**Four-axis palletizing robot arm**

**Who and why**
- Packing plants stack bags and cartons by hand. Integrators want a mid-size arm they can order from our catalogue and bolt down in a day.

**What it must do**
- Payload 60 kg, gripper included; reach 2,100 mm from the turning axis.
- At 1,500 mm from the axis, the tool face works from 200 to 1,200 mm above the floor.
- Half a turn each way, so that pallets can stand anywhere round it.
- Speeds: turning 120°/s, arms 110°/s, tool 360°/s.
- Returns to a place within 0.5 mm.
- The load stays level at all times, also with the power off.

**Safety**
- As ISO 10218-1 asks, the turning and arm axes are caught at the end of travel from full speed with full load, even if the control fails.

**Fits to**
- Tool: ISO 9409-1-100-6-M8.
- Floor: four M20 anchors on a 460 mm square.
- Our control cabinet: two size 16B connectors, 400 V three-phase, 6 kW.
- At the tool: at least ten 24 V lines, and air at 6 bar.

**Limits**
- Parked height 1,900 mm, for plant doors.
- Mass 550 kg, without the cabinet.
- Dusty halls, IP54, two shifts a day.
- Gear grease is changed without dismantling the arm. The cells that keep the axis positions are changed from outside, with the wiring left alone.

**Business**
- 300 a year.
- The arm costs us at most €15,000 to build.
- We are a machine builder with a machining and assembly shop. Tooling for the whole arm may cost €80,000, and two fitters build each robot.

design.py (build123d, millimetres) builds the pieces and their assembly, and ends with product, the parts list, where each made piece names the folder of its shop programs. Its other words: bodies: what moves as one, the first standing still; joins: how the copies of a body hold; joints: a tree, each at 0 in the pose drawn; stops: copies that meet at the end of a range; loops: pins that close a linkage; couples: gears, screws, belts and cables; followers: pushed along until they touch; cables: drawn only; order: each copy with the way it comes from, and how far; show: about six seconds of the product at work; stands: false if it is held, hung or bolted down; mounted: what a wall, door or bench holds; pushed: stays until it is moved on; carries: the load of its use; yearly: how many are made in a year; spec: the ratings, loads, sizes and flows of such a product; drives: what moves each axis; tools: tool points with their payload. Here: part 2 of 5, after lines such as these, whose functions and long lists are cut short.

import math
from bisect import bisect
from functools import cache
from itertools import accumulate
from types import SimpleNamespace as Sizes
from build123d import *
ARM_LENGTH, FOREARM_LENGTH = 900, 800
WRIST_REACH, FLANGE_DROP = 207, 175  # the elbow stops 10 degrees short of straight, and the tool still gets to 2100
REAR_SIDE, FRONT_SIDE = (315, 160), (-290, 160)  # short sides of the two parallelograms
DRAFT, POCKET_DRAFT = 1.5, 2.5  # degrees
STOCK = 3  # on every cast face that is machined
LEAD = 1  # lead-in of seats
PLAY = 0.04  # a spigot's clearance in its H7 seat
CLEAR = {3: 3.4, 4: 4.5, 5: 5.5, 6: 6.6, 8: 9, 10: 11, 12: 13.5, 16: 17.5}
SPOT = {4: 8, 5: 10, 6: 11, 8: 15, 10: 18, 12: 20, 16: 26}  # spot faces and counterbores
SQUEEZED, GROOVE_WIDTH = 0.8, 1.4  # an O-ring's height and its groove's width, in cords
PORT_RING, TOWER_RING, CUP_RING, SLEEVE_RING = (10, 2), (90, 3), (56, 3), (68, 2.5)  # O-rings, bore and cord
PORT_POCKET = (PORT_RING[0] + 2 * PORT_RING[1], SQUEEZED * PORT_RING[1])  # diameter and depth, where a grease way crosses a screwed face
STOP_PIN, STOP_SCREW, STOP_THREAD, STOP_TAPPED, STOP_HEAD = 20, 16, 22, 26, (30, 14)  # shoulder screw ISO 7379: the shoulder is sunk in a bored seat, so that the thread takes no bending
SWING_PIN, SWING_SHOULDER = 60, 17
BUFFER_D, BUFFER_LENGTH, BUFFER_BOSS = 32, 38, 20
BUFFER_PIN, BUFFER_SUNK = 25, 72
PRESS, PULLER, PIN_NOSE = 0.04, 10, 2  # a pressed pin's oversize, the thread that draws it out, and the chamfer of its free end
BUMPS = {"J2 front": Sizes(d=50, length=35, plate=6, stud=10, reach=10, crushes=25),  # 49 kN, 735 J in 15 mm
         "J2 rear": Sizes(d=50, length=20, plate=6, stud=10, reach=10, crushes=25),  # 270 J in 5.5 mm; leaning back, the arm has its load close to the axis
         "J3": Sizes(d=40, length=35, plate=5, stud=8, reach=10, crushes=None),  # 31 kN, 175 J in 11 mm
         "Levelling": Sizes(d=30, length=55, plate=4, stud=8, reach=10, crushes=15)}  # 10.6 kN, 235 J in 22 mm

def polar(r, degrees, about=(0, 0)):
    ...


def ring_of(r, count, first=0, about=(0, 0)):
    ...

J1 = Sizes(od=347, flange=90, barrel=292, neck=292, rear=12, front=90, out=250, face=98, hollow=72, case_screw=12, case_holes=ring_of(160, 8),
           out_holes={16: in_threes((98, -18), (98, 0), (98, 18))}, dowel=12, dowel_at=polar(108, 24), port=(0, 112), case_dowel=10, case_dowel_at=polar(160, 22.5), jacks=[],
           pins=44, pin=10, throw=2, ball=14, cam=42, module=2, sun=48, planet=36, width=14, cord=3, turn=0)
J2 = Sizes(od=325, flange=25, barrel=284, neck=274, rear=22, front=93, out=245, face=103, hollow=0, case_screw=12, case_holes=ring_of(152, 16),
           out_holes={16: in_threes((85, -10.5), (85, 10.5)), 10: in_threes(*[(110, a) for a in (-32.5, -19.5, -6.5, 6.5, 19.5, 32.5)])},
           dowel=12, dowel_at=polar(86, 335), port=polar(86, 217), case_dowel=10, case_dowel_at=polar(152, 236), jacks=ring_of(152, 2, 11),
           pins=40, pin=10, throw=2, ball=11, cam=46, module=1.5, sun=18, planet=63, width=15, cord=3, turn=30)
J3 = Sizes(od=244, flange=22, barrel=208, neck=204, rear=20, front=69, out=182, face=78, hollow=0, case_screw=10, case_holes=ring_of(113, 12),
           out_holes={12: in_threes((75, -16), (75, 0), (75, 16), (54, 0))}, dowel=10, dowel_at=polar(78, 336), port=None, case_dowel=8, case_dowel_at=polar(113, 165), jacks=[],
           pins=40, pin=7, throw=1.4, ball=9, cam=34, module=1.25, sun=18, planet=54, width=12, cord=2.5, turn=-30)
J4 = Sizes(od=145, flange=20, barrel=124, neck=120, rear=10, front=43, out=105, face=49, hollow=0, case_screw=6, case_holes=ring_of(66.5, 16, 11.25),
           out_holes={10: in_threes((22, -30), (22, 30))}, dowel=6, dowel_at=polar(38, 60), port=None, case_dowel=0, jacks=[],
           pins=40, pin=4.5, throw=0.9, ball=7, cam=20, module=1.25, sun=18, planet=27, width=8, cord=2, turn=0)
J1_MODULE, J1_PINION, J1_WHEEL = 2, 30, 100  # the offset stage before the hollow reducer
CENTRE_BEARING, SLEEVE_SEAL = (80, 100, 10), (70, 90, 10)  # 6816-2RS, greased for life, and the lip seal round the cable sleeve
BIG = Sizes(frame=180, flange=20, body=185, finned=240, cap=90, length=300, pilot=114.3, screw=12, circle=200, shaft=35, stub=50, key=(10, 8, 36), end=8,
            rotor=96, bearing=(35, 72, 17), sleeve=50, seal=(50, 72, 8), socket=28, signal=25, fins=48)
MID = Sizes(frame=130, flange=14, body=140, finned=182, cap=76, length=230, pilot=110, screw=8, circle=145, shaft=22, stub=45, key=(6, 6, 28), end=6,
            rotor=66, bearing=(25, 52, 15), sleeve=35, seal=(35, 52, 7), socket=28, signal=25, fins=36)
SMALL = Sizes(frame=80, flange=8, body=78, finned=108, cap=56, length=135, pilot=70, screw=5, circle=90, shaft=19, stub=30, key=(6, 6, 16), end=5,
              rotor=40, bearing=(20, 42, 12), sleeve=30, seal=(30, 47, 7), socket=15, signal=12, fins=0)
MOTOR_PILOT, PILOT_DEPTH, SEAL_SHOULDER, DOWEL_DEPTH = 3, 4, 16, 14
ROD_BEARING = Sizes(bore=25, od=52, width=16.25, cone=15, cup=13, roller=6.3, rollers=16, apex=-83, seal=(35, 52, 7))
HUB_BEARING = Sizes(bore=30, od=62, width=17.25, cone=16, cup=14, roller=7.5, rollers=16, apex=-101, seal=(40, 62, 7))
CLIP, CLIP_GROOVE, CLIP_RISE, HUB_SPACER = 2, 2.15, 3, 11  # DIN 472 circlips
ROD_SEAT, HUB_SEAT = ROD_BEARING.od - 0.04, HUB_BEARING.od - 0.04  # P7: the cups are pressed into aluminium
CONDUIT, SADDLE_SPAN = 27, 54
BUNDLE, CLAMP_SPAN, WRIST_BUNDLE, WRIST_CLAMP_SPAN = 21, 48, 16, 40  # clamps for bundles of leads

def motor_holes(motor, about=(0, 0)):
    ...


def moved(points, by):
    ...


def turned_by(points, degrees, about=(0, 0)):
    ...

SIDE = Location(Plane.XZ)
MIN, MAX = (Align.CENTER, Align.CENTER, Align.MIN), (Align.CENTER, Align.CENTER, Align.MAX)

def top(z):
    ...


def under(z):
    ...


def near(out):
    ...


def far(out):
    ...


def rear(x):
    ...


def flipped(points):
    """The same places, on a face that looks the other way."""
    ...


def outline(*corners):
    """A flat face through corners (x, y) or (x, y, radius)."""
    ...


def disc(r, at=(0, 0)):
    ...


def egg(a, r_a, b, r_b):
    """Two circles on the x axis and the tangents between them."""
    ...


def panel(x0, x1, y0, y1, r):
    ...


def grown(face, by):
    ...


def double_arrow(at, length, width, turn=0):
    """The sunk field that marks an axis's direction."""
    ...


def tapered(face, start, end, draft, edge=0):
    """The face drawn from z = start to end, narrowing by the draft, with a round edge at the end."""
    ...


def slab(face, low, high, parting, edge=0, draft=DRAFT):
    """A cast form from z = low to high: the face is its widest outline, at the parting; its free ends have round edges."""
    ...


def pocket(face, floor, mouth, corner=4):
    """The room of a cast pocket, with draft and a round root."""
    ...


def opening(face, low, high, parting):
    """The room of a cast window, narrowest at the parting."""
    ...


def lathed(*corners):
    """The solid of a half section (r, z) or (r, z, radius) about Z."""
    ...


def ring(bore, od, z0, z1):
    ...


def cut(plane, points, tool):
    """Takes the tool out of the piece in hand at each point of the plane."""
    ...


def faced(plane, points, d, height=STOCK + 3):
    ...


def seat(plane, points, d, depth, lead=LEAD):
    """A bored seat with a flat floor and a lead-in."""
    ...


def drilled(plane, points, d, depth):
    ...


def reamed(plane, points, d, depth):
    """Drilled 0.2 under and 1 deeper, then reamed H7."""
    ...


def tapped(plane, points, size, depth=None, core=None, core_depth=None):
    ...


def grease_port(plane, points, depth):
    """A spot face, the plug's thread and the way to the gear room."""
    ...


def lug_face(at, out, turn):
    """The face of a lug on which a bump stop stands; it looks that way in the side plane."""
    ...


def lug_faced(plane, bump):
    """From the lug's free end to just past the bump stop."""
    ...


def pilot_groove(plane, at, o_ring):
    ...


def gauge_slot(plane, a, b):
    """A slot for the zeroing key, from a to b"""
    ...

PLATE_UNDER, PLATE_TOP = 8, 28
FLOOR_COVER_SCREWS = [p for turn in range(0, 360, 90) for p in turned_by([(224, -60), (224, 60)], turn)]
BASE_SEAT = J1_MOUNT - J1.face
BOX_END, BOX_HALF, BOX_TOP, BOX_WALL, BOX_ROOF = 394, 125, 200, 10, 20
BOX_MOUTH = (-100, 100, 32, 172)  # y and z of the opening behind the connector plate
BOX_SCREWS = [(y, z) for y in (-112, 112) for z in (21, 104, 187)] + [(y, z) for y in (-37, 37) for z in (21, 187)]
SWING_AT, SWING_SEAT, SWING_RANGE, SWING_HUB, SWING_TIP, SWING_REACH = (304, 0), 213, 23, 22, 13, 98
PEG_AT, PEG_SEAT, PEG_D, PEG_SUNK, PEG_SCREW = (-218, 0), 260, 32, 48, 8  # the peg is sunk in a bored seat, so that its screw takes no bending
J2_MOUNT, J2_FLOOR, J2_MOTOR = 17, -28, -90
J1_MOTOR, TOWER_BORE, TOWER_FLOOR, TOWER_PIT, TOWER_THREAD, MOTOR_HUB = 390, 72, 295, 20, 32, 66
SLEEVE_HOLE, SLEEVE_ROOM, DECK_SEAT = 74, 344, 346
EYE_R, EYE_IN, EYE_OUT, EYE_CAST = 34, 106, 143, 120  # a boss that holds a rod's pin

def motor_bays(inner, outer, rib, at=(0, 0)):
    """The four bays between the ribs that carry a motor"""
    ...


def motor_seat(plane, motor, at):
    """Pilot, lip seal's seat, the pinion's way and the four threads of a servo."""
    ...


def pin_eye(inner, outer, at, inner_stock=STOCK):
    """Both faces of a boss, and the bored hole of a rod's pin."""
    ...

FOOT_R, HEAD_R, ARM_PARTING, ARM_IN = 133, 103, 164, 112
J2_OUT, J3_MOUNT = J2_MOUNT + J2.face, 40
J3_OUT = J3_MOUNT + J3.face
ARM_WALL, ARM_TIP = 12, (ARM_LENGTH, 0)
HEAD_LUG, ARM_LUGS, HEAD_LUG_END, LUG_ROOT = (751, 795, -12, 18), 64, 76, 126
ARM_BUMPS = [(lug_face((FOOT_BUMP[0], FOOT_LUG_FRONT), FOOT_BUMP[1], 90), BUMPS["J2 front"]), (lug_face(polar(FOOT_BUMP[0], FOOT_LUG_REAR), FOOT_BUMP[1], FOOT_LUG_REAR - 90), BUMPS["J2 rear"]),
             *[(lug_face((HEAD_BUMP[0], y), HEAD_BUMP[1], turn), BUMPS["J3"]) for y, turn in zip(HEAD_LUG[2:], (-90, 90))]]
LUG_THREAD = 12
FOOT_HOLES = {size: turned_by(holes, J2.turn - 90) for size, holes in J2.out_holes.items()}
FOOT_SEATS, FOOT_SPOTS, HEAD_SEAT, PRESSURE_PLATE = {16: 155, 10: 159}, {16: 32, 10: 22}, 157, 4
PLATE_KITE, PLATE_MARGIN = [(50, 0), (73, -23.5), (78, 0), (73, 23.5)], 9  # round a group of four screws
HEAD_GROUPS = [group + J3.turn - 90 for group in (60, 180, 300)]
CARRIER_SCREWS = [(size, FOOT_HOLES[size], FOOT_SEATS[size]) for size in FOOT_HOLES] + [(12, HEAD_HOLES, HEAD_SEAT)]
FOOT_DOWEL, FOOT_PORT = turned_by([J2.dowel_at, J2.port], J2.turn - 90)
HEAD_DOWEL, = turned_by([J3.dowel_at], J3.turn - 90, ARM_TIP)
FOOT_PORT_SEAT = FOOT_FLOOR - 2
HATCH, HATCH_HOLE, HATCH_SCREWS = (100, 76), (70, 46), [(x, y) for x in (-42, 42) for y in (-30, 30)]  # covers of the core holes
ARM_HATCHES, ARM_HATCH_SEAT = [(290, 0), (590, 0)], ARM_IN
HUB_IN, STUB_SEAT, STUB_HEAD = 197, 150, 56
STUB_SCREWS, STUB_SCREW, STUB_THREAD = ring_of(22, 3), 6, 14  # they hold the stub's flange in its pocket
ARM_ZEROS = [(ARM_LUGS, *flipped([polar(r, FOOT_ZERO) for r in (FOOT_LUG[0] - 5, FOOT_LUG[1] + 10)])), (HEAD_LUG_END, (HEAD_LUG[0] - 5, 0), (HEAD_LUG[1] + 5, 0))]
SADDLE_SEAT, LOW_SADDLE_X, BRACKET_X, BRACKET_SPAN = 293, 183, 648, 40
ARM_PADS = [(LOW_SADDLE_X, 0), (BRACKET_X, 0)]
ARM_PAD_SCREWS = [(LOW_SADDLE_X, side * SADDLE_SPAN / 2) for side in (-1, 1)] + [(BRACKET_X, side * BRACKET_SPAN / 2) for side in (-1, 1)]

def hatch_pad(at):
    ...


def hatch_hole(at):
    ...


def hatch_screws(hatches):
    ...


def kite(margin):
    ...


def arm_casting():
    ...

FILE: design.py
def make_lower_arm():
    with BuildPart() as arm:
        add(arm_casting())
        for at, r, reducer, face, dowel in (((0, 0), FOOT_R, J2, J2_OUT, FOOT_DOWEL), (ARM_TIP, HEAD_R, J3, J3_OUT, HEAD_DOWEL)):
            faced(under(ARM_IN), [at], 2 * r + 4)
            seat(under(ARM_IN), [at], reducer.out, face - ARM_IN)
            reamed(under(face), flipped([dowel]), reducer.dowel, DOWEL_DEPTH)
        for size, holes, level in CARRIER_SCREWS:
            drilled(under(ARM_IN), flipped(holes), CLEAR[size], level - ARM_IN + 2)
        for size, holes in FOOT_HOLES.items():
            faced(top(FOOT_SEATS[size]), holes, FOOT_SPOTS[size], 50)
        for turn in HEAD_GROUPS:
            extrude(Pos(*ARM_TIP, HEAD_SEAT) * Rot(0, 0, turn) * kite(PLATE_MARGIN + 1), 20, dir=(0, 0, 1), mode=Mode.SUBTRACT)
        grease_port(top(FOOT_PORT_SEAT), [FOOT_PORT], FOOT_PORT_SEAT - J2_OUT + 2)
        seat(under(J2_OUT), flipped([FOOT_PORT]), *PORT_POCKET, 0)
        faced(under(HEAD_LUG_END), [(sum(HEAD_LUG[:2]) / 2, 0)], 110, HEAD_LUG_END - ARM_LUGS + 1)
        seat(under(J3_OUT), [ARM_TIP], STUB_HEAD + 2, STUB_SEAT - J3_OUT, 0)
        seat(under(STUB_SEAT), [ARM_TIP], HUB_BEARING.bore, HUB_IN - STUB_SEAT + STOCK + 1)
        tapped(under(STUB_SEAT), flipped(moved(STUB_SCREWS, ARM_TIP)), STUB_SCREW, STUB_THREAD)
        for plane, bump in ARM_BUMPS:
            lug_faced(plane, bump)
            tapped(plane, [(0, 0)], bump.stud, LUG_THREAD)
        for level, a, b in ARM_ZEROS:
            gauge_slot(under(level), a, b)
        faced(top(HUB_IN - 1), [ARM_TIP], 80)
        faced(under(ARM_HATCH_SEAT), ARM_HATCHES, 136)
        tapped(under(ARM_HATCH_SEAT), hatch_screws(ARM_HATCHES), 4)
        cut(top(SADDLE_SEAT), ARM_PADS, Solid.make_box(30, 100, STOCK + 3, Plane((-15, -50, 0))))
        tapped(top(SADDLE_SEAT), ARM_PAD_SCREWS, 5)
    return arm.part


# ---- Forearm: the elbow is its origin
FOREARM_HALF, FOREARM_WALL, ROOT_R, ROOT_OUT = 55, 8, 133, 72
J3_FLOOR, J3_MOTOR, J3_CASE_DRILL = 1, -58, 58
FORK, FORK_R, FORK_GAP, FORK_DEPTH, FORK_OUT = (-FOREARM_LENGTH, 0), 44, 56, 78, 56
J3_BUFFERS, J3_BUFFER_SEAT = [polar(140, a) for a in (185, 17.5)], 72
# The levelling post meets the triangle's bump stop with the forearm 19 degrees above level, and from full speed comes to rest before 25; the front parallelogram's dead centre is at 29.
# Its 10.6 kN go through the triangle into the rear rod, and leave the upper link and the wrist unloaded
LEVEL_POST_AT, LEVEL_POST, LEVEL_BOSS, LEVEL_SEAT, LEVEL_SUNK, LEVEL_POST_END = polar(212, 144.5), 32, 25, 56, 92, 193
LEVEL_BOSS_FAR = LEVEL_SEAT - LEVEL_SUNK - 10
LEVEL_NECK = (22, 44)  # diameter and length of the post's end, which the upper link passes when the forearm hangs
J3_PORTS, J3_PORT_OUT = ring_of(84, 2, 90), -34
FOREARM_HATCHES, FOREARM_HATCH_SEAT = [(-540, 38), (-200, 22)], -56
FOREARM_SADDLES, FOREARM_SADDLE_SEAT = [((-455, 17), 90), ((-660, 24), 90), ((-212, 89), 155)], -63  # each with the way of its two screws
FOREARM_SADDLE_SCREWS = [p for at, turn in FOREARM_SADDLES for p in ring_of(SADDLE_SPAN / 2, 2, turn, at)]
ELBOW_BRACKET_AT, ELBOW_BRACKET_SPAN = (0, 118), 44
ELBOW_BRACKET_SCREWS = ring_of(ELBOW_BRACKET_SPAN / 2, 2, 0, ELBOW_BRACKET_AT)
FOREARM_GAUGE = (-743, 27)  # in the near cheek, a thread for the gauge that levels the wrist
SWITCH_THREAD, SWITCH_PITCH, SWITCH_LENGTH, SWITCH_SEAT, SWITCH_SPOT = 8, 1, 40, -52, 20  # in the far cheek, in line with it, the limit switch
J3_ZERO = [(0, -J3.od / 2 + 4), (0, -ROOT_R - 5)]
COVER_SCREWS = ring_of(37.5, 4, 45)


def forearm_outline():
    return outline((-810, 40, 8), (-400, 120, 1700), (0, 124, 10), (0, -128, 10), (-50, -117, 100), (-450, -4, 1350), (-810, -35, 8))


def forearm_window():
    return outline((-414, 60, 22), (-272, 82, 30), (-272, 9, 30), (-414, 14, 22))


@cache
def forearm_outside():
    with BuildPart() as arm:
        add(slab(forearm_outline(), -FOREARM_HALF, FOREARM_HALF, 0, 5))
        add(slab(disc(ROOT_R), -FOREARM_HALF - 1, ROOT_OUT, 0, 4))
        add(lathed((0, 40), (190, 40), (190, FOREARM_HALF - 2), (155, FOREARM_HALF + 1, 60), (ROOT_R - 6, ROOT_OUT - 2), (0, ROOT_OUT - 2))
            & tapered(outline((-200, 115, 5), (0, 117, 5), (0, -118, 5), (-56, -109, 5), (-200, -67, 5)), 30, 80, DRAFT))  # the swell toward the reducer
        add(slab(disc(FORK_R + 1, FORK), -FORK_OUT - STOCK, FORK_OUT + STOCK, 0))
        add([slab(disc(BUFFER_BOSS + 1, at), -12, J3_BUFFER_SEAT + STOCK, 0, 2) for at in J3_BUFFERS])
        add(slab(disc(LEVEL_BOSS + 1, LEVEL_POST_AT), LEVEL_BOSS_FAR, LEVEL_SEAT + STOCK, 0, 2))
        add(pocket(disc(J3.od / 2 - STOCK), J3_MOUNT + STOCK, 80, 3), mode=Mode.SUBTRACT)
        add(pocket(disc(J3.barrel / 2 - STOCK), J3_FLOOR, 50), mode=Mode.SUBTRACT)
        add([pocket(bay, J3_FLOOR - 12, -FOREARM_HALF - 5) for bay in motor_bays(64, 120, 26)], mode=Mode.SUBTRACT)
        add([tapered(disc(r, at), -50, J3_MOTOR - STOCK, DRAFT) for r, at in [(61, (0, 0))] + [(11, at) for at in motor_holes(MID)]])
        add(pocket(disc(MID.seal[1] / 2 - STOCK), J3_MOTOR + MID.stub - STOCK, J3_MOTOR - 5), mode=Mode.SUBTRACT)
        add([tapered(disc(13, at), -8, J3_PORT_OUT - STOCK, DRAFT, 2) for at in J3_PORTS])
        add([tapered(hatch_pad(at), -50, FOREARM_HATCH_SEAT - STOCK, DRAFT) for at in FOREARM_HATCHES])
        add([tapered(Pos(*at) * Rot(0, 0, turn) * panel(-35, 35, -10, 10, 8), -50, FOREARM_SADDLE_SEAT - STOCK, DRAFT) for at, turn in FOREARM_SADDLES])
        add([tapered(disc(9, at), -8, FOREARM_SADDLE_SEAT - STOCK, DRAFT) for at in ELBOW_BRACKET_SCREWS])
        add(pocket(double_arrow((-207, 22), 128, 38, 90), FOREARM_HALF - 1.5, FOREARM_HALF + 1, 0), mode=Mode.SUBTRACT)
        add(opening(forearm_window(), -FOREARM_HALF - 1, FOREARM_HALF + 1, 0), mode=Mode.SUBTRACT)
    return arm.part


@cache
def forearm_room():
    """The cored inside, with its two holes"""
    with BuildSketch() as side_view:
        add(forearm_outline().outer_wire().offset_2d(-FOREARM_WALL + 0.5).edges())
        make_face()
        add(Face(forearm_window().outer_wire().offset_2d(FOREARM_WALL)), mode=Mode.SUBTRACT)
        Circle(ROOT_R, mode=Mode.SUBTRACT)
        add([disc(BUFFER_BOSS + 3, J3_BUFFERS[0]), disc(LEVEL_BOSS + 3, LEVEL_POST_AT)], mode=Mode.SUBTRACT)
        add(outline((FORK[0] + FORK_DEPTH + 10, -150), (-90, -150), (-90, 150), (FORK[0] + FORK_DEPTH + 10, 150)), mode=Mode.INTERSECT)
    inside = FOREARM_HALF - FOREARM_WALL
    with BuildPart() as room:
        extrude(side_view.faces().sort_by(SortBy.AREA)[-1], inside, both=True)
        add([Solid.extrude(Pos(0, 0, -80) * hatch_hole(at), (0, 0, 50)) for at in FOREARM_HATCHES])
    return room.part


def fork_slot():
    return SIDE * Solid.extrude(Pos(0, 0, -120) * panel(FORK[0] - 100, FORK[0] + FORK_DEPTH, -FORK_GAP / 2, FORK_GAP / 2, 6), (0, 0, 240))


@cache
def forearm_casting():
    return forearm_outside() - forearm_room() - fork_slot()


def make_forearm():
    with BuildPart() as arm:
        add(forearm_casting())
        faced(top(J3_MOUNT), [(0, 0)], J3.od + 2, 40)
        seat(top(J3_MOUNT), [(0, 0)], J3.barrel, J3.rear + 3)
        tapped(top(J3_MOUNT), J3.case_holes, J3.case_screw, core_depth=J3_CASE_DRILL)
        reamed(top(J3_MOUNT), [J3.case_dowel_at], J3.case_dowel, DOWEL_DEPTH)
        faced(top(J3_BUFFER_SEAT), J3_BUFFERS, 2 * BUFFER_BOSS + 4)
        seat(top(J3_BUFFER_SEAT), J3_BUFFERS, BUFFER_PIN, BUFFER_SUNK)
        faced(top(LEVEL_SEAT), [LEVEL_POST_AT], 2 * LEVEL_BOSS + 4)
        seat(top(LEVEL_SEAT), [LEVEL_POST_AT], LEVEL_POST, LEVEL_SUNK)
        gauge_slot(top(ROOT_OUT), *J3_ZERO)
        tapped(top(FOREARM_HALF), [FOREARM_GAUGE], 8, core_depth=FOREARM_HALF)
        faced(under(SWITCH_SEAT), flipped([FOREARM_GAUGE]), SWITCH_SPOT)
        seat(under(SWITCH_SEAT), flipped([FOREARM_GAUGE]), SWITCH_THREAD, FORK_GAP / 2, 0)
        for plane in (top(FORK_OUT), under(-FORK_OUT)):
            faced(plane, [FORK], 100)
            seat(plane, [FORK], HUB_BEARING.od, FORK_OUT)  # H7: the cups slide, to be set by shims
            tapped(plane, moved(COVER_SCREWS, FORK), 4)
        faced(under(J3_MOTOR), [(0, 0)], 180)
        motor_seat(under(J3_MOTOR), MID, (0, 0))
        grease_port(under(J3_PORT_OUT), J3_PORTS, J3_FLOOR - J3_PORT_OUT + 2)
        add([Solid.extrude(Pos(0, 0, FOREARM_HATCH_SEAT) * hatch_pad(at), (0, 0, -6)) for at in FOREARM_HATCHES], mode=Mode.SUBTRACT)
        tapped(under(FOREARM_HATCH_SEAT), flipped(hatch_screws(FOREARM_HATCHES)), 4)
        faced(under(FOREARM_SADDLE_SEAT), flipped([at for at, _ in FOREARM_SADDLES] + [ELBOW_BRACKET_AT]), 80)
        tapped(under(FOREARM_SADDLE_SEAT), flipped(FOREARM_SADDLE_SCREWS + ELBOW_BRACKET_SCREWS), 5)
    return arm.part


# ---- Elbow triangle
TRIANGLE_PARTING, TRIANGLE_IN, TRIANGLE_OUT, TRIANGLE_WEB = 215, 199, 231, 10
PIN_BOSS_OUT = HUB_IN + EYE_OUT - EYE_IN
HUB_R, HUB_OUT, HUB_CORE = 44, 266, 56
TRIANGLE_RIBS = (-152, -3, 143)
HUB_CLIP = HUB_IN - 1 + HUB_SPACER + HUB_BEARING.width  # the circlip between the two cups
TRIANGLE_SCREWS = [(-247, 187), (-220, 187)]
TRIANGLE_TOOLING, WEB_HOLE = [(-233, 153), (-54, 71), (258, 160)], 5.5  # a tooling hole in the web beside each boss
LEVEL_BUMP_AT, LEVEL_BUMP_OUT, LEVEL_BUMP_TURN = (-62, 196), 181, 198  # on a lug of the inner face
LEVEL_FACE = lug_face(LEVEL_BUMP_AT, LEVEL_BUMP_OUT, LEVEL_BUMP_TURN)
LEVEL_LUG, LEVEL_LUG_END = turned_by([(STOCK, -13), (STOCK, 18)], LEVEL_BUMP_TURN, LEVEL_BUMP_AT) + [(-22, 180), (-22, 210)], 165
LEVEL_RIB, LEVEL_RIB_END = [(-30, 197), (150, 192), (150, 204), (-30, 209)], 186  # it carries the lug's moment along the top bar
LEVEL_BOOM = [(8, 25), (39, 25), (52, 75), (72, 103), (110, 118), (150, 121), (150, 138), (68, 133), (32, 97), (8, 97)]  # the web is solid on the inner side under the rear window


@cache
def triangle_casting():
    rim = outline((-300, 191, 10), (-300, 130, 10), (-135, 122, 200), (-25, -5, 10), (36, -5, 10), (62, 110, 75), (322, 129, 10), (322, 192, 10), (0, 222, 2000))
    with BuildSketch() as bays:
        add(rim)
        offset(amount=-9)
        with Locations(FRONT_SIDE, REAR_SIDE):
            Circle(EYE_R + 6, mode=Mode.SUBTRACT)
        Circle(HUB_R + 4, mode=Mode.SUBTRACT)
        with Locations(*[(x, 120) for x in TRIANGLE_RIBS]):
            Rectangle(8, 300, mode=Mode.SUBTRACT)
        add(panel(-275, -208, 177, 230, 8), mode=Mode.SUBTRACT)  # pad of the conduit bracket
    with BuildPart() as plate:
        add(slab(rim, TRIANGLE_IN, TRIANGLE_OUT, TRIANGLE_PARTING, 2.5))
        for bay in bays.faces():
            bay = bay.fillet_2d(5, sharp_corners(bay))
            add(pocket(bay, TRIANGLE_PARTING + TRIANGLE_WEB / 2, TRIANGLE_OUT + 1, 3), mode=Mode.SUBTRACT)
            add(pocket(bay, TRIANGLE_PARTING - TRIANGLE_WEB / 2, TRIANGLE_IN - 1, 3), mode=Mode.SUBTRACT)
        for window in (outline((-132, 174, 8), (-132, 130, 8), (-75, 108, 100), (-25, 62, 8), (-25, 175, 8)), outline((17, 175, 8), (17, 112, 6), (31, 101, 6), (66, 137, 60), (121, 143, 8), (121, 175, 8))):
            add(opening(window, TRIANGLE_PARTING - 6, TRIANGLE_PARTING + 6, TRIANGLE_PARTING), mode=Mode.SUBTRACT)
        add([tapered(outline(*[(*p, 4) for p in corners]), TRIANGLE_PARTING, end, DRAFT, 2) for corners, end in ((LEVEL_LUG, LEVEL_LUG_END), (LEVEL_RIB, LEVEL_RIB_END), (LEVEL_BOOM, TRIANGLE_IN + 1))])
        add(tapered(grown(rim, -3), TRIANGLE_PARTING, HUB_OUT, DRAFT) & lathed((0, TRIANGLE_PARTING), (HUB_R + 26, TRIANGLE_PARTING), (HUB_R + 22, TRIANGLE_OUT - 1), (HUB_R + 4, TRIANGLE_OUT + 3, 16), (HUB_R - 1, TRIANGLE_OUT + 24), (0, TRIANGLE_OUT + 24)))  # the arms blend into the hub
        add([slab(disc(EYE_R, at), HUB_IN - STOCK, PIN_BOSS_OUT + STOCK, TRIANGLE_PARTING) for at in (FRONT_SIDE, REAR_SIDE)])
        add(slab(disc(HUB_R + 1), HUB_IN - STOCK, HUB_OUT + STOCK, TRIANGLE_PARTING))
        add(opening(disc(HUB_CORE / 2), HUB_IN - STOCK, HUB_OUT + STOCK, TRIANGLE_PARTING), mode=Mode.SUBTRACT)
    return plate.part


def sharp_corners(face):
    edges = face.outer_wire().order_edges()
    return [face.vertices().sort_by_distance(b @ 0)[0] for a, b in zip(edges, [*edges[1:], edges[0]]) if (a % 1).get_angle(b % 0) > 1]


def make_triangle():
    with BuildPart() as plate:
        add(triangle_casting())
        for at in (FRONT_SIDE, REAR_SIDE):
            pin_eye(under(HUB_IN), top(PIN_BOSS_OUT), at)
        for plane in (top(HUB_OUT), under(HUB_IN)):
            faced(plane, [(0, 0)], 100)
            seat(plane, [(0, 0)], HUB_SEAT, (HUB_OUT - HUB_IN) / 2 + 1)
        faced(top(HUB_CLIP - (CLIP_GROOVE - CLIP) / 2), [(0, 0)], HUB_BEARING.od + CLIP_RISE, CLIP_GROOVE)
        tapped(top(HUB_OUT), COVER_SCREWS, 4)
        tapped(top(TRIANGLE_OUT), TRIANGLE_SCREWS, 5, 12)
        lug_faced(LEVEL_FACE, BUMPS["Levelling"])
        tapped(LEVEL_FACE, [(0, 0)], BUMPS["Levelling"].stud)
        drilled(top(TRIANGLE_PARTING + TRIANGLE_WEB / 2), TRIANGLE_TOOLING, WEB_HOLE, TRIANGLE_WEB)
    return plate.part


# ---- Rear rod and upper link: I-sections with a bearing eye at each end, z = 0 in their middle
ROD_EYE, ROD_SHANK, ROD_WEB, ROD_RIM = 52, 34, 8, 7
ROD_MIDDLE = EYE_OUT + 1 + ROD_EYE / 2
REAR_ROD = [(-8, -23, 8), (270, -74, 400), (ARM_LENGTH + 8, -25, 8), (ARM_LENGTH + 8, 25, 8), (270, -26, 400), (0, 31, 8)]
UPPER_LINK = [(-5, -32, 8), (105, -18, 300), (FOREARM_LENGTH - 105, -18, 300), (FOREARM_LENGTH + 5, -32, 8), (FOREARM_LENGTH + 5, 32, 8), (FOREARM_LENGTH - 105, 18, 300), (105, 18, 300), (-5, 32, 8)]


def rod_casting(corners, length):
    rim, eyes = outline(*corners), [(0, 0), (length, 0)]
    with BuildSketch() as flute:
        add(rim)
        offset(amount=-ROD_RIM)
        with Locations(*eyes):
            Circle(EYE_R + 5, mode=Mode.SUBTRACT)
    bay = flute.face().fillet_2d(5, sharp_corners(flute.face()))
    with BuildPart() as rod:
        add(slab(rim, -ROD_SHANK / 2, ROD_SHANK / 2, 0, 2.5))
        add([pocket(bay, side * ROD_WEB / 2, side * (ROD_SHANK / 2 + 1), 3) for side in (-1, 1)], mode=Mode.SUBTRACT)
        add([slab(disc(EYE_R + 0.5, at), -ROD_EYE / 2 - STOCK, ROD_EYE / 2 + STOCK, 0) for at in eyes])
    return rod.part


def rod_tooling(length):
    """A tooling hole in the web beside each eye"""
    return [(EYE_R + 16, 0), (length - EYE_R - 16, 0)]


def rod(corners, length):
    eyes = [(0, 0), (length, 0)]
    with BuildPart() as bar:
        add(rod_casting(corners, length))
        for plane in (top(ROD_EYE / 2), under(-ROD_EYE / 2)):
            faced(plane, eyes, 80)
            seat(plane, eyes, ROD_SEAT, ROD_EYE / 2 + 1)
        faced(top(-CLIP_GROOVE / 2), eyes, ROD_BEARING.od + CLIP_RISE, CLIP_GROOVE)
        drilled(top(ROD_WEB / 2), rod_tooling(length), WEB_HOLE, ROD_WEB)
    return bar.part


def make_rear_rod():
    return rod(REAR_ROD, ARM_LENGTH)


def make_upper_link():
    return rod(UPPER_LINK, FOREARM_LENGTH)


# ---- Wrist housing: the wrist pivot is its origin, z is up
CUP, CUP_R = (-WRIST_REACH, 0), 82
CUP_RIM, J4_MOTOR, J4_FLOOR, J4_MOUNT = 12, -35, -77, -101
TONGUE_HALF, TONGUE_R = 25, 40
# The tongue's tail comes under the limit switch when the forearm is 18 degrees above level, 11 short of the front parallelogram's dead centre.
TAIL_R, TAIL_EDGES, TAIL_FACE_AT, TAIL_FACE = 72, (-18, 7), (50, -6), 60
EAR_RISE, EAR_LEAN, EAR_START, EAR_THICK = math.degrees(math.atan2(FRONT_SIDE[1], -FRONT_SIDE[0])), 15, 54, 35  # the side wall leans out toward the link's pin
# Behind the wall's front bar a buttress sweeps down from the ear and blends into the cup's rim; its outline from the front
BUTTRESS = [(-135, 150), (-113, 150), (-80, 58, 200), (-60, 17, 26), (-40, 9, 4), (-40, -40), (-135, -40)]
CUP_PAD, CUP_PAD_SCREWS = -86, [(CUP[0] + 10, z) for z in (-28, -4)]
J4_PORT, J4_PORT_OUT = (CUP[0], -85), 69
EAR_STOCK = 10  # the wall stands so far over the ear's inner face
CUP_SEAT = 116  # it leaves a gutter round the servo's flange
DRAINS, DRAIN, DRAIN_SPOT, DRAIN_OUT, DRAIN_DEPTH = [(CUP[0] + side * 34, J4_MOTOR + 2) for side in (-1, 1)], 8, 12, -62, 20  # from the gutter out through the far wall
WRIST_CLAMP, WRIST_CLAMP_SEAT = (-78, -22), -66  # a post on the tongue's far side
WRIST_CLAMP_SCREWS = ring_of(WRIST_CLAMP_SPAN / 2, 2, 90, WRIST_CLAMP)


def leaning(depth):
    """All that lies further out than the wall's face less depth."""
    return Pos(0, 0, EAR_START - depth) * Rot(0, 0, -EAR_RISE) * Rot(0, EAR_LEAN, 0) * Solid.make_box(1000, 1000, 300, Plane((-500, -500, 0)))


def buttress(rear_end):
    return Solid.extrude(rear(rear_end) * outline(*BUTTRESS), (-240, 0, 0))


@cache
def wrist_casting():
    wall = outline((-312, 150, 10), (-232, -56, 85), (-36, -58, 14), (-76, 46, 10), (-150, 62, 160), (-268, 172, 10))
    recess = outline((-288, 122, 10), (-224, -47, 72), (-52, -48, 12), (-84, 38, 12), (-154, 53, 170), (-232, 124, 12))
    window = outline((-274, 128, 13), (-236, 13, 36), (-104, 13, 9), (-180, 56, 150))
    with BuildPart() as wrist:
        side = (tapered(wall, TONGUE_HALF + 3, 170, 0.8) & (leaning(EAR_THICK) + SIDE.inverse() * buttress(CUP[0]))) - leaning(0)
        side = side.fillet(3, max(side.faces(), key=lambda f: f.normal_at().Z * f.area).outer_wire().edges())
        swing = Solid.extrude(outline((-30, -42), (-247, 205), (0, 205)), (0, 0, FORK_OUT + 3))  # room for the forearm when it hangs over the wrist
        add(SIDE * (side - (tapered(recess, 170, 50, 1) & leaning(7)) - (tapered(double_arrow((-140, -17), 124, 36), 170, 50, 0.8) & leaning(8.5)) - tapered(window, 170, 40, 1) - swing))
        add(SIDE * slab(disc(EYE_R + 0.5, FRONT_SIDE), EYE_IN - STOCK, EYE_OUT + STOCK, EYE_CAST, 2))
        add(SIDE * slab(outline((-150, -55, 6), (-40, -55, 60), (20, -30, 10), (20, 30, 10), (-70, 33, 40), (-150, 4, 6)), -TONGUE_HALF + 2, TONGUE_HALF - 2, 0, 3))
        add(SIDE * slab(disc(TONGUE_R), -TONGUE_HALF - STOCK, TONGUE_HALF + STOCK, 0))
        add(SIDE * slab(outline((20, -22, 3), *[(*polar(TAIL_R, a), 3) for a in TAIL_EDGES], (*polar(20, TAIL_EDGES[1]), 3)), -TONGUE_HALF - STOCK, TONGUE_HALF - 2, 0))
        add(SIDE * (tapered(outline((-190, -54, 6), (-46, -54, 8), (-74, 8, 8), (-100, 8, 8), (-100, -30, 10), (-190, -30, 6)), 0, 100, DRAFT) - leaning(12)))  # the bridge to the side wall
        add(Pos(*CUP) * lathed((0, J4_MOUNT - STOCK), (J4.od / 2, J4_MOUNT - STOCK), (J4.od / 2, -50, 150), (CUP_R, CUP_RIM, 2), (0, CUP_RIM)))
        add(SIDE * tapered(panel(CUP[0] - 16, CUP[0] + 24, -42, 8, 6), -55, CUP_PAD - STOCK, DRAFT, 2))
        add(SIDE * tapered(Pos(*WRIST_CLAMP) * panel(-10, 10, -28, 28, 8), -TONGUE_HALF + 6, WRIST_CLAMP_SEAT - STOCK, DRAFT))
        add(cup_room(), mode=Mode.SUBTRACT)
    return wrist.part


def cup_room():
    """The motor's bowl, the way down, and the gear room."""
    gears, way = J4.barrel / 2 - STOCK, SMALL.sleeve / 2 - 1
    room = Pos(*CUP) * lathed((0, J4_MOUNT - 10), (gears, J4_MOUNT - 10), (gears, J4_FLOOR - STOCK, 3), (way, J4_FLOOR - STOCK), (way, J4_MOTOR + STOCK), (65, J4_MOTOR + STOCK, 4), (74, CUP_RIM + 1), (74, 120), (0, 120))
    return room - (buttress(CUP[0] + CUP_R) - Pos(*CUP) * lathed((0, J4_MOTOR + STOCK), (CUP_SEAT / 2 + 2, J4_MOTOR + STOCK), (CUP_SEAT / 2 + 5, 60), (0, 60)))


def make_wrist_housing():
    with BuildPart() as wrist:
        add(wrist_casting())
        faced(under(J4_MOUNT), [CUP], J4.od + 6)
        seat(under(J4_MOUNT), [CUP], J4.barrel, J4_FLOOR - J4_MOUNT)
        tapped(under(J4_MOUNT), moved(J4.case_holes, CUP), J4.case_screw)
        faced(top(J4_MOTOR), [CUP], CUP_SEAT)
        motor_seat(top(J4_MOTOR), SMALL, CUP)
        pilot_groove(top(J4_MOTOR), CUP, CUP_RING)
        faced(far(DRAIN_OUT), flipped(DRAINS), DRAIN_SPOT, 20)
        drilled(far(DRAIN_OUT), flipped(DRAINS), DRAIN, DRAIN_DEPTH)
        faced(far(WRIST_CLAMP_SEAT), flipped([WRIST_CLAMP]), 62)
        tapped(far(WRIST_CLAMP_SEAT), flipped(WRIST_CLAMP_SCREWS), 5)
        pin_eye(far(EYE_IN), near(EYE_OUT), FRONT_SIDE, EAR_STOCK)
        for plane in (near(TONGUE_HALF), far(-TONGUE_HALF)):
            faced(plane, [(0, 0)], 2 * TONGUE_R + 2)
            seat(plane, [(0, 0)], HUB_BEARING.bore, TONGUE_HALF + 1)
        faced(far(-TONGUE_HALF), flipped([TAIL_FACE_AT]), TAIL_FACE)
        grease_port(near(J4_PORT_OUT), [J4_PORT], 16)
        grease_port(far(-J4_PORT_OUT), flipped([J4_PORT]), 16)
        faced(far(CUP_PAD), flipped(CUP_PAD_SCREWS), 80)
        tapped(far(CUP_PAD), flipped(CUP_PAD_SCREWS), 5)
    return wrist.part


# ---- Pins, spacers and caps of the passive pivots
PIN_PLAY, PIN_THREAD = 0.02, 3  # g6 in H7; depth of the end's thread in diameters
CAP, CAP_THICK, CAP_SCREW = 58, 4, 6
ROD_CONE = 1 + ROD_EYE / 2 - CLIP / 2 - ROD_BEARING.width  # from a boss's face to the back of the first cone
ROD_STACK = 2 * ROD_BEARING.width + CLIP
PIN_LENGTH, CAP_RECESS = EYE_OUT - EYE_IN + ROD_CONE + ROD_STACK + 3, 4
CAP_HUB = ROD_CONE - 0.5
HUB_STACK = 2 * HUB_BEARING.width + CLIP
STUB_HEAD_THICK, STUB_LENGTH = 8, HUB_IN - 1 - STUB_SEAT + HUB_SPACER + HUB_STACK - 1
RETAINER, RETAINER_SCREW = 6, 10
FORK_STACK = 2 * (TONGUE_HALF + HUB_SPACER + HUB_BEARING.cone)  # cones, spacers and tongue, which the wrist pin and its cap clamp
WRIST_HEAD, WRIST_HEAD_THICK, WRIST_CAP_SPIGOT, WRIST_CAP_SPIGOT_D, WRIST_SCREW = 38, 3, 4, HUB_BEARING.bore - 0.1, 8
WRIST_PIN, SPANNER_HOLES, SPANNER_HOLE = FORK_STACK - WRIST_CAP_SPIGOT - 1, ring_of(10, 2), (4, 5)
COVER, COVER_THICK = 2 * HUB_R, 4
FORK_CUP, SHIM = TONGUE_HALF + HUB_SPACER + HUB_BEARING.width, 0.5  # shims under the fork's covers set its bearings
COVER_SPIGOT = FORK_OUT - FORK_CUP - SHIM
BREAK = 0.5  # edges of turned pieces


def sunk_head(size):
    """The mouth of the countersink for an ISO 10642 head."""
    return round(2.24 * size + 0.2, 1)


def countersunk(plane, points, size, depth):
    head = sunk_head(size) / 2
    cut(plane, points, lathed((0, 0), (head, 0), (CLEAR[size] / 2, CLEAR[size] / 2 - head), (CLEAR[size] / 2, -depth), (0, -depth)))


def headed_pin(head, thick, d, length, screw):
    r = (d - PIN_PLAY) / 2
    with BuildPart() as pin:
        add(lathed((0, -thick), (head / 2 - BREAK, -thick), (head / 2, BREAK - thick), (head / 2, 0), (r, 0), (r, length - LEAD), (r - LEAD, length), (0, length)))
        tapped(top(length), [(0, 0)], screw, PIN_THREAD * screw)
    return pin.part


def make_rod_pin():
    return headed_pin(CAP, CAP_THICK, ROD_BEARING.bore, PIN_LENGTH, CAP_SCREW)


def make_elbow_stub():
    with BuildPart() as stub:
        add(headed_pin(STUB_HEAD, STUB_HEAD_THICK, HUB_BEARING.bore, STUB_LENGTH, RETAINER_SCREW))
        drilled(top(0), STUB_SCREWS, CLEAR[STUB_SCREW], STUB_HEAD_THICK)
    return stub.part


def make_wrist_pin():
    """A slip fit; a pin spanner holds its head while the cap is screwed on"""
    with BuildPart() as pin:
        add(headed_pin(WRIST_HEAD, WRIST_HEAD_THICK, HUB_BEARING.bore, WRIST_PIN, WRIST_SCREW))
        drilled(under(-WRIST_HEAD_THICK), SPANNER_HOLES, *SPANNER_HOLE)
    return pin.part


def make_wrist_pin_cap():
    spigot, r = WRIST_CAP_SPIGOT_D / 2, WRIST_HEAD / 2
    with BuildPart() as cap:
        add(lathed((0, -WRIST_CAP_SPIGOT), (spigot - BREAK, -WRIST_CAP_SPIGOT), (spigot, BREAK - WRIST_CAP_SPIGOT), (spigot, 0), (r, 0), (r, WRIST_HEAD_THICK - BREAK), (r - BREAK, WRIST_HEAD_THICK), (0, WRIST_HEAD_THICK)))
        countersunk(top(WRIST_HEAD_THICK), [(0, 0)], WRIST_SCREW, WRIST_HEAD_THICK + WRIST_CAP_SPIGOT)
    return cap.part


def spacer(bore, od, length):
    with BuildPart() as ring:
        Cylinder(od / 2, length, align=MIN)
        chamfer(ring.edges().filter_by(GeomType.CIRCLE), BREAK)
        Cylinder(bore / 2, length, align=MIN, mode=Mode.SUBTRACT)
    return ring.part

# Each cone spacer is ground to its own pair of bearings and circlip, for 0.02 of preload.
SPACERS = {"Rod seal spacer": (ROD_BEARING.bore + 0.1, ROD_BEARING.seal[0], ROD_CONE), "Rod cone spacer": (ROD_BEARING.bore + 0.1, 32, ROD_STACK - 2 * ROD_BEARING.cone),
           "Hub seal spacer": (HUB_BEARING.bore + 0.1, HUB_BEARING.seal[0], HUB_SPACER), "Hub cone spacer": (HUB_BEARING.bore + 0.1, 38, HUB_STACK - 2 * HUB_BEARING.cone),
           "Hub retainer": (CLEAR[RETAINER_SCREW], 40, RETAINER)}  # bore, outside, length


def make_rod_seal_spacer():
    return spacer(*SPACERS["Rod seal spacer"])


def make_rod_cone_spacer():
    return spacer(*SPACERS["Rod cone spacer"])


def make_hub_seal_spacer():
    return spacer(*SPACERS["Hub seal spacer"])


def make_hub_cone_spacer():
    return spacer(*SPACERS["Hub cone spacer"])


def make_hub_retainer():
    return spacer(*SPACERS["Hub retainer"])


def make_pin_cap():
    """Its hub clamps the cones and runs in the outer seal."""
    hub, high = ROD_BEARING.seal[0] / 2, CAP_HUB + CAP_THICK
    with BuildPart() as cap:
        add(lathed((0, 0), (hub - BREAK, 0), (hub, BREAK), (hub, CAP_HUB), (CAP / 2, CAP_HUB), (CAP / 2, high - BREAK), (CAP / 2 - BREAK, high), (0, high)))
        seat(under(0), [(0, 0)], ROD_BEARING.bore + 0.1, CAP_RECESS, BREAK)
        countersunk(top(high), [(0, 0)], CAP_SCREW, high)
    return cap.part


COVER_SPIGOT_D, COVER_RECESS = HUB_BEARING.od - 0.1, HUB_BEARING.od - 10


def make_bearing_cover():
    with BuildPart() as cover:
        add(lathed((0, -COVER_SPIGOT), (COVER_SPIGOT_D / 2 - BREAK, -COVER_SPIGOT), (COVER_SPIGOT_D / 2, BREAK - COVER_SPIGOT), (COVER_SPIGOT_D / 2, 0), (COVER / 2, 0),
                   (COVER / 2, COVER_THICK - BREAK), (COVER / 2 - BREAK, COVER_THICK), (0, COVER_THICK)))
        seat(under(-COVER_SPIGOT), [(0, 0)], COVER_RECESS, COVER_SPIGOT, 0)
        countersunk(top(COVER_THICK), COVER_SCREWS, 4, COVER_THICK)
    return cover.part


# ---- Input pinions: z = 0 is the motor's face
PINION_GAP, BACKLASH = MOTOR_PILOT + 1, 0.08
CARRIER_GAP = 1  # J4's pinion is wider than the bore of its carrier, and ends short of it
J1_WHEEL_Z = (298, 314)
PINIONS = {"J1": Sizes(motor=BIG, module=J1_MODULE, teeth=J1_PINION, width=J1_WHEEL_Z[1] - J1_WHEEL_Z[0] + 2, end=J1_MOTOR - J1_WHEEL_Z[0] + 1, neck=BIG.sleeve),
           "J2": Sizes(motor=BIG, module=J2.module, teeth=J2.sun, width=J2.width + 2, end=J2_MOUNT - J2.rear - J2_MOTOR, neck=22),
           "J3": Sizes(motor=MID, module=J3.module, teeth=J3.sun, width=J3.width + 2, end=J3_MOUNT - J3.rear - J3_MOTOR, neck=18),
           "J4": Sizes(motor=SMALL, module=J4.module, teeth=J4.sun, width=J4.width + 2, end=J4_MOTOR - J4_MOUNT - J4.rear - CARRIER_GAP, neck=18)}
SLEEVE_FLOOR, CHIP_ROOM = 5, 7


def gear(module, teeth):
    """Involute teeth of 20 degrees, the first on +x."""
    pitch = module * teeth / 2
    base, tip, root = pitch * math.cos(math.radians(20)), pitch + module, pitch - 1.25 * module

    def half(r):
        involute = lambda a: math.tan(a) - a
        return math.degrees((math.pi * module - BACKLASH) / 4 / pitch + involute(math.radians(20)) - involute(math.acos(min(base / r, 1))))

    low, edges = max(base, root), []
    flank = [low, low + 0.45 * (tip - low), tip]
    for k in range(teeth):
        a, b = 360 * k / teeth, 360 * (k + 1) / teeth
        edges += [Edge.make_three_point_arc(*[polar(r, a - half(r)) for r in flank]), Edge.make_three_point_arc(polar(tip, a - half(tip)), polar(tip, a), polar(tip, a + half(tip))),
                  Edge.make_three_point_arc(*[polar(r, a + half(r)) for r in flank[::-1]]), Edge.make_three_point_arc(polar(root, a + half(low)), polar(root, (a + b) / 2), polar(root, b - half(low)))]
        if root < base:
            edges += [Edge.make_line(polar(low, turn), polar(root, turn)) for turn in (a + half(low), b - half(low))]
    return Face(Wire.combine(edges)[0])


def keyway_to(motor):
    return motor.shaft / 2 + 0.4 * motor.key[1] + 0.2


def pinion_neck(p):
    return min(p.neck, p.motor.sleeve - 2 * LEAD)


def pinion(p):
    m, teeth_from = p.motor, p.end - p.width
    with BuildPart() as part:
        add(lathed((0, PINION_GAP), (m.sleeve / 2 - LEAD, PINION_GAP), (m.sleeve / 2, PINION_GAP + LEAD), (m.sleeve / 2, m.stub + SLEEVE_FLOOR - LEAD), (m.sleeve / 2 - LEAD, m.stub + SLEEVE_FLOOR), (0, m.stub + SLEEVE_FLOOR)))
        with Locations((0, 0, m.stub)):
            Cylinder(pinion_neck(p) / 2, teeth_from - m.stub, align=MIN)
        extrude(Pos(0, 0, teeth_from) * gear(p.module, p.teeth), p.width, dir=(0, 0, 1))
        seat(under(PINION_GAP), [(0, 0)], m.shaft, m.stub - PINION_GAP, BREAK)
        with Locations((0, 0, PINION_GAP)):
            Box(keyway_to(m), m.key[0], m.stub - PINION_GAP - CHIP_ROOM, align=(Align.MIN, Align.CENTER, Align.MIN), mode=Mode.SUBTRACT)
        Cylinder(CLEAR[m.end] / 2, p.end, align=MIN, mode=Mode.SUBTRACT)
    return part.part


def make_j1_pinion():
    return pinion(PINIONS["J1"])


def make_j2_pinion():
    return pinion(PINIONS["J2"])


def make_j3_pinion():
    return pinion(PINIONS["J3"])


def make_j4_pinion():
    return pinion(PINIONS["J4"])


# ---- Cable sleeve through J1: z = 0 is the carrier's face
SLEEVE_OD, SLEEVE_BORE, SLEEVE_LENGTH, SLEEVE_FLANGE, SLEEVE_FLANGE_THICK = SLEEVE_SEAL[0], 60, SLEEVE_ROOM - 2 - BASE_SEAT, 96, 6
SLEEVE_SCREWS = ring_of(42, 4, 45)
SLEEVE_PILOT, SLEEVE_PILOT_LENGTH, SLEEVE_RING_AT = J1.hollow - PLAY, 14, 7  # it centres the sleeve in the carrier, and carries the O-ring
SLEEVE_GROOVE = [SLEEVE_RING_AT + side * GROOVE_WIDTH * SLEEVE_RING[1] / 2 for side in (-1, 1)]


def make_cable_sleeve():
    with BuildPart() as sleeve:
        add(lathed((SLEEVE_BORE / 2 + LEAD, -SLEEVE_FLANGE_THICK), (SLEEVE_FLANGE / 2, -SLEEVE_FLANGE_THICK), (SLEEVE_FLANGE / 2, 0), (SLEEVE_PILOT / 2, 0), (SLEEVE_PILOT / 2, SLEEVE_PILOT_LENGTH - LEAD),
                   (SLEEVE_OD / 2, SLEEVE_PILOT_LENGTH), (SLEEVE_OD / 2, SLEEVE_LENGTH - LEAD), (SLEEVE_OD / 2 - LEAD, SLEEVE_LENGTH),
                   (SLEEVE_BORE / 2 + LEAD, SLEEVE_LENGTH), (SLEEVE_BORE / 2, SLEEVE_LENGTH - LEAD), (SLEEVE_BORE / 2, LEAD - SLEEVE_FLANGE_THICK)))
        add(ring(SLEEVE_RING[0], SLEEVE_FLANGE, *SLEEVE_GROOVE), mode=Mode.SUBTRACT)
        drilled(top(0), SLEEVE_SCREWS, CLEAR[5], SLEEVE_FLANGE_THICK)
    return sleeve.part


# ---- Tool flange, ISO 9409-1-100-6-M8: z = 0 is the tool face
FLANGE_D, FLANGE_THICK, FLANGE_PILOT, FLANGE_PILOT_DEPTH, FLANGE_DOWEL, FLANGE_DOWEL_DEPTH = 125, 30, 63, 8, 8, 10
FLANGE_THREADS, FLANGE_DOWEL_AT = ring_of(50, 6, 30), (50, 0)
FLANGE_SEAT = J4_MOUNT - J4.face + FLANGE_DROP
FLANGE_SCREW, FLANGE_SCREW_SEAT, FLANGE_FLAT = 10, 18, 59
POINTER_SCREWS, POINTER_THREAD = [(x, 15) for x in (-9, 9)], 9


def make_tool_flange():
    with BuildPart() as flange:
        Cylinder(FLANGE_D / 2, FLANGE_THICK, align=MIN)
        chamfer(flange.edges().filter_by(GeomType.CIRCLE), LEAD)
        seat(top(FLANGE_THICK), [(0, 0)], J4.out, FLANGE_THICK - FLANGE_SEAT, BREAK)
        seat(under(0), [(0, 0)], FLANGE_PILOT, FLANGE_PILOT_DEPTH)
        drilled(under(0), J4.out_holes[FLANGE_SCREW], CLEAR[FLANGE_SCREW], FLANGE_THICK)
        seat(under(0), J4.out_holes[FLANGE_SCREW], SPOT[FLANGE_SCREW], FLANGE_SCREW_SEAT, 0)
        tapped(under(0), FLANGE_THREADS, 8)
        reamed(under(0), [FLANGE_DOWEL_AT], FLANGE_DOWEL, FLANGE_DOWEL_DEPTH)
        reamed(top(FLANGE_SEAT), flipped([J4.dowel_at]), J4.dowel, J4.dowel + 2)
        faced(near(FLANGE_FLAT), [(0, FLANGE_THICK / 2)], 60)
        tapped(near(FLANGE_FLAT), POINTER_SCREWS, 4, POINTER_THREAD)
    return flange.part


# ---- J4's zero: a block under the reducer's case, and a pointer on the flange whose edges and tick line up with those of its tongue
ZERO_HALF, ZERO_IN, ZERO_OUT, ZERO_WING, ZERO_TONGUE, ZERO_TONGUE_HALF = 28, 61, 73, 15, 23, 7.5
ZERO_TICK_AT, ZERO_TICK, POINTER_TICK = (0, -ZERO_OUT - 0.6), 2, 0.3
ZERO_HOLES = [p for p in J4.case_holes if p[1] < -ZERO_IN]
POINTER_THICK, POINTER_TICK_LENGTH = 5, 12


def zero_outline():
    return outline((-ZERO_HALF, -ZERO_OUT + 4, 2), (-ZERO_TONGUE_HALF, -ZERO_OUT), (ZERO_TONGUE_HALF, -ZERO_OUT), (ZERO_HALF, -ZERO_OUT + 4, 2),
                   (ZERO_HALF, -55, 2), (ZERO_TONGUE_HALF, -ZERO_IN), (-ZERO_TONGUE_HALF, -ZERO_IN), (-ZERO_HALF, -55, 2))


def make_zero_block():
    with BuildPart() as block:
        extrude(zero_outline(), ZERO_TONGUE, dir=(0, 0, 1))
        with Locations(*[(side * (ZERO_TONGUE_HALF + 20), -ZERO_IN, ZERO_WING) for side in (-1, 1)]):
            Box(40, 40, 20, align=MIN, mode=Mode.SUBTRACT)
        drilled(top(ZERO_WING), ZERO_HOLES, CLEAR[6], ZERO_WING)
        drilled(top(ZERO_TONGUE), [ZERO_TICK_AT], ZERO_TICK, ZERO_TONGUE)
    return block.part


def pointer_outline():
    return outline((-17, 4, 2), (17, 4, 2), (17, 25, 2), (ZERO_TONGUE_HALF, 25), (ZERO_TONGUE_HALF, FLANGE_THICK), (-ZERO_TONGUE_HALF, FLANGE_THICK), (-ZERO_TONGUE_HALF, 25), (-17, 25, 2))


def make_zero_pointer():
    with BuildPart() as pointer:
        extrude(pointer_outline(), POINTER_THICK, dir=(0, 0, 1))
        countersunk(top(POINTER_THICK), POINTER_SCREWS, 4, POINTER_THICK)
        with Locations((0, FLANGE_THICK, POINTER_THICK)):
            Box(POINTER_TICK, POINTER_TICK_LENGTH, POINTER_TICK, align=(Align.CENTER, Align.MAX, Align.MAX), mode=Mode.SUBTRACT)
    return pointer.part


# ---- Pins of the stops at J2, J3 and the triangle: z = 0 is the floor of the seat
def pin_nose(d, length, neck):
    """The outline of the free end, up to the full diameter."""
    r = (d + PRESS) / 2
    if not neck:
        return [(r - PIN_NOSE, length), (r, length - PIN_NOSE)]
    thin, start = neck[0] / 2, length - neck[1]
    return [(thin - PIN_NOSE, length), (thin, length - PIN_NOSE), (thin, start), (r, start - 3 * (r - thin))]


def stop_pin(d, length, neck):
    r = (d + PRESS) / 2
    with BuildPart() as pin:
        add(lathed((0, 0), (r - LEAD, 0), (r, LEAD), *pin_nose(d, length, neck)[::-1], (0, length)))
        tapped(top(length), [(0, 0)], PULLER)
    return pin.part


STOP_PINS = {"Buffer pin": (BUFFER_PIN, BUFFER_SUNK + BUFFER_LENGTH, None), "Levelling post": (LEVEL_POST, LEVEL_SUNK + LEVEL_POST_END - LEVEL_SEAT, LEVEL_NECK)}


def make_buffer_pin():
    return stop_pin(*STOP_PINS["Buffer pin"])


def make_levelling_post():
    return stop_pin(*STOP_PINS["Levelling post"])


# ---- J1's stop: the peg pushes the swinging arm aside until it meets a lug, just past half a turn either way
# J1's peak torque puts 26 kN on the peg, and all stays elastic. The arm is of mild steel, and is the part that gives in a crash: at about 60 kN it bends round the lug's edge,
# takes 1300 J in 27 degrees, and is then renewed. Peg, shoulder screw and lug outlast it.
PEG_LENGTH, PEG_HEAD_ROOM = PEG_SUNK + 40, 12
SWING_THICK, SWING_BORE, SWING_HEAD = 30, STOP_PIN, STOP_HEAD[0] + 1
SWING_HEAD_ROOM = SWING_THICK - SWING_SHOULDER + 0.2


def make_stop_peg():
    with BuildPart() as peg:
        add(spacer(CLEAR[PEG_SCREW], PEG_D - PLAY, PEG_LENGTH))
        seat(top(PEG_LENGTH), [(0, 0)], SPOT[PEG_SCREW], PEG_HEAD_ROOM, 0)
    return peg.part


def swing_outline():
    return egg((0, 0), SWING_HUB, (-SWING_REACH, 0), SWING_TIP)


def make_swinging_stop():
    with BuildPart() as arm:
        extrude(swing_outline(), SWING_THICK, dir=(0, 0, 1))
        seat(top(SWING_THICK), [(0, 0)], SWING_BORE, SWING_THICK, 0)
        seat(top(SWING_THICK), [(0, 0)], SWING_HEAD, SWING_HEAD_ROOM, 0)
    return arm.part


# ---- Sheet steel
SHEET, BEND_R, HATCH_THICK, PLATE_THICK = 3, 3, 2, 4
PLATE_EDGES, GASKET, GASKET_SQUEEZED = (-BOX_HALF + 2, BOX_HALF - 2, PLATE_UNDER + 2, BOX_TOP - 3), 2, 1.6
WASHER = (6.4, 12, 0, GASKET_SQUEEZED)  # ISO 7089 M6: one lies in the gasket at each screw, and takes its force
HAN_AT, HAN_CUT, HAN_SCREWS = [(-42, 138), (-42, 68)], (86, 35), [(x, y) for x in (-51.5, 51.5) for y in (-16, 16)]  # bulkhead housings of size 16B
BASE_AIR, AIR_HOLE, AIR_RING = (60, 43), 14.5, (14, 1.5)
BOARD_AT, BOARD, BOARD_THICK, BOARD_HOLES, STANDOFF, STANDOFF_HOLE = (60, 118), (70, 96), 1.6, [(x, y) for x in (-30.5, 30.5) for y in (-43.5, 43.5)], 8, 4.2
BOARD_CORNER, BOARD_SOCKET, CELL_HOLDERS = 3, (-28, 0), [(-2, 24), (18, 24)]  # each holder by its plus pin
HOLDER_PEGS, HOLDER_PEG = [(6, -2.75), (-6, -49.25)], 2.6  # of a Keystone 2460
# The battery board stands on a cover of its own, and comes out with it through a window in the connector plate
BATTERY_WINDOW, BATTERY_COVER, BATTERY_SCREWS = (-37, 37, -50, 50), (-44, 44, -62, 62), [(x, y) for x in (-37, 37) for y in (-55.5, 55.5)]
BATTERY_GASKET, BATTERY_WASHER = GASKET, (4.3, 9, 0, GASKET_SQUEEZED)  # the washers lie in the gasket, and limit its squeeze


def flat_piece(face, thickness, holes):
    """holes: pairs of a diameter and its places."""
    with BuildPart() as piece:
        extrude(face, thickness, dir=(0, 0, 1))
        for d, points in holes:
            drilled(top(thickness), points, d, thickness)
    return piece.part


def han_window():
    return panel(-HAN_CUT[0] / 2, HAN_CUT[0] / 2, -HAN_CUT[1] / 2, HAN_CUT[1] / 2, 2)


def connector_plate_outline():
    return (panel(*PLATE_EDGES, 5) - [Pos(*at) * han_window() for at in HAN_AT] - Pos(*BOARD_AT) * panel(*BATTERY_WINDOW, 7)).face()


PLATE_HOLES = [(CLEAR[5], BOX_SCREWS), (AIR_HOLE, [BASE_AIR])]
SOCKET_THREADS = [p for at in HAN_AT for p in moved(HAN_SCREWS, at)]
PLATE_THREADS = SOCKET_THREADS + moved(BATTERY_SCREWS, BOARD_AT)


def make_connector_plate():
    return flat_piece(connector_plate_outline(), PLATE_THICK, PLATE_HOLES + [(4, PLATE_THREADS)])


def battery_cover_outline():
    return panel(*BATTERY_COVER, 5)


def make_battery_cover():
    return flat_piece(battery_cover_outline(), PLATE_THICK, [(CLEAR[4], BATTERY_SCREWS), (STANDOFF_HOLE, BOARD_HOLES)])


BATTERY_GASKET_HOLES = [(BATTERY_WASHER[1] + 0.5, BATTERY_SCREWS)]


def battery_gasket_outline():
    return (battery_cover_outline() - panel(*BATTERY_WINDOW, 7)).face()


def make_battery_gasket():
    return flat_piece(battery_gasket_outline(), BATTERY_GASKET, BATTERY_GASKET_HOLES)


def gasket_outline():
    return (panel(*PLATE_EDGES, 5) - panel(*BOX_MOUTH, 12)).face()


def make_plate_gasket():
    return flat_piece(gasket_outline(), GASKET, [(WASHER[1] + 0.5, BOX_SCREWS)])


FLOOR_HALF = 236
FLOOR_CORNERS = [(*p, 10) for turn in range(0, 360, 90) for p in turned_by([(FLOOR_HALF, -70), (FLOOR_HALF, 70)], turn)]


def floor_cover_outline():
    return outline(*FLOOR_CORNERS)


FOAM, FOAM_SQUEEZED, FOAM_BORE = 3, 2, 414  # closed-cell, as it lies on a cast face
THICK_WASHER = (5.3, 15, 0, FOAM_SQUEEZED)  # DIN 7349 M5
FOAM_HOLES = [(THICK_WASHER[1] + 0.5, FLOOR_COVER_SCREWS), (FOAM_BORE, [(0, 0)])]


def make_floor_gasket():
    return flat_piece(floor_cover_outline(), FOAM, FOAM_HOLES)


def make_floor_cover():
    return flat_piece(floor_cover_outline(), HATCH_THICK, [(CLEAR[5], FLOOR_COVER_SCREWS)])


def hatch_outline():
    return panel(-HATCH[0] / 2, HATCH[0] / 2, -HATCH[1] / 2, HATCH[1] / 2, 8)


def make_hatch():
    return flat_piece(hatch_outline(), HATCH_THICK, [(CLEAR[4], HATCH_SCREWS)])


PRESSURE_HOLES = turned_by(J3.out_holes[12][:4], -60)


def make_pressure_plate():
    """It spreads the load of four of J3's carrier screws."""
    return flat_piece(kite(PLATE_MARGIN), PRESSURE_PLATE, [(CLEAR[12], PRESSURE_HOLES)])


def make_battery_board():
    return flat_piece(panel(-BOARD[0] / 2, BOARD[0] / 2, -BOARD[1] / 2, BOARD[1] / 2, BOARD_CORNER), BOARD_THICK, [(3.2, BOARD_HOLES), (HOLDER_PEG, [p for at in CELL_HOLDERS for p in moved(HOLDER_PEGS, at)])])
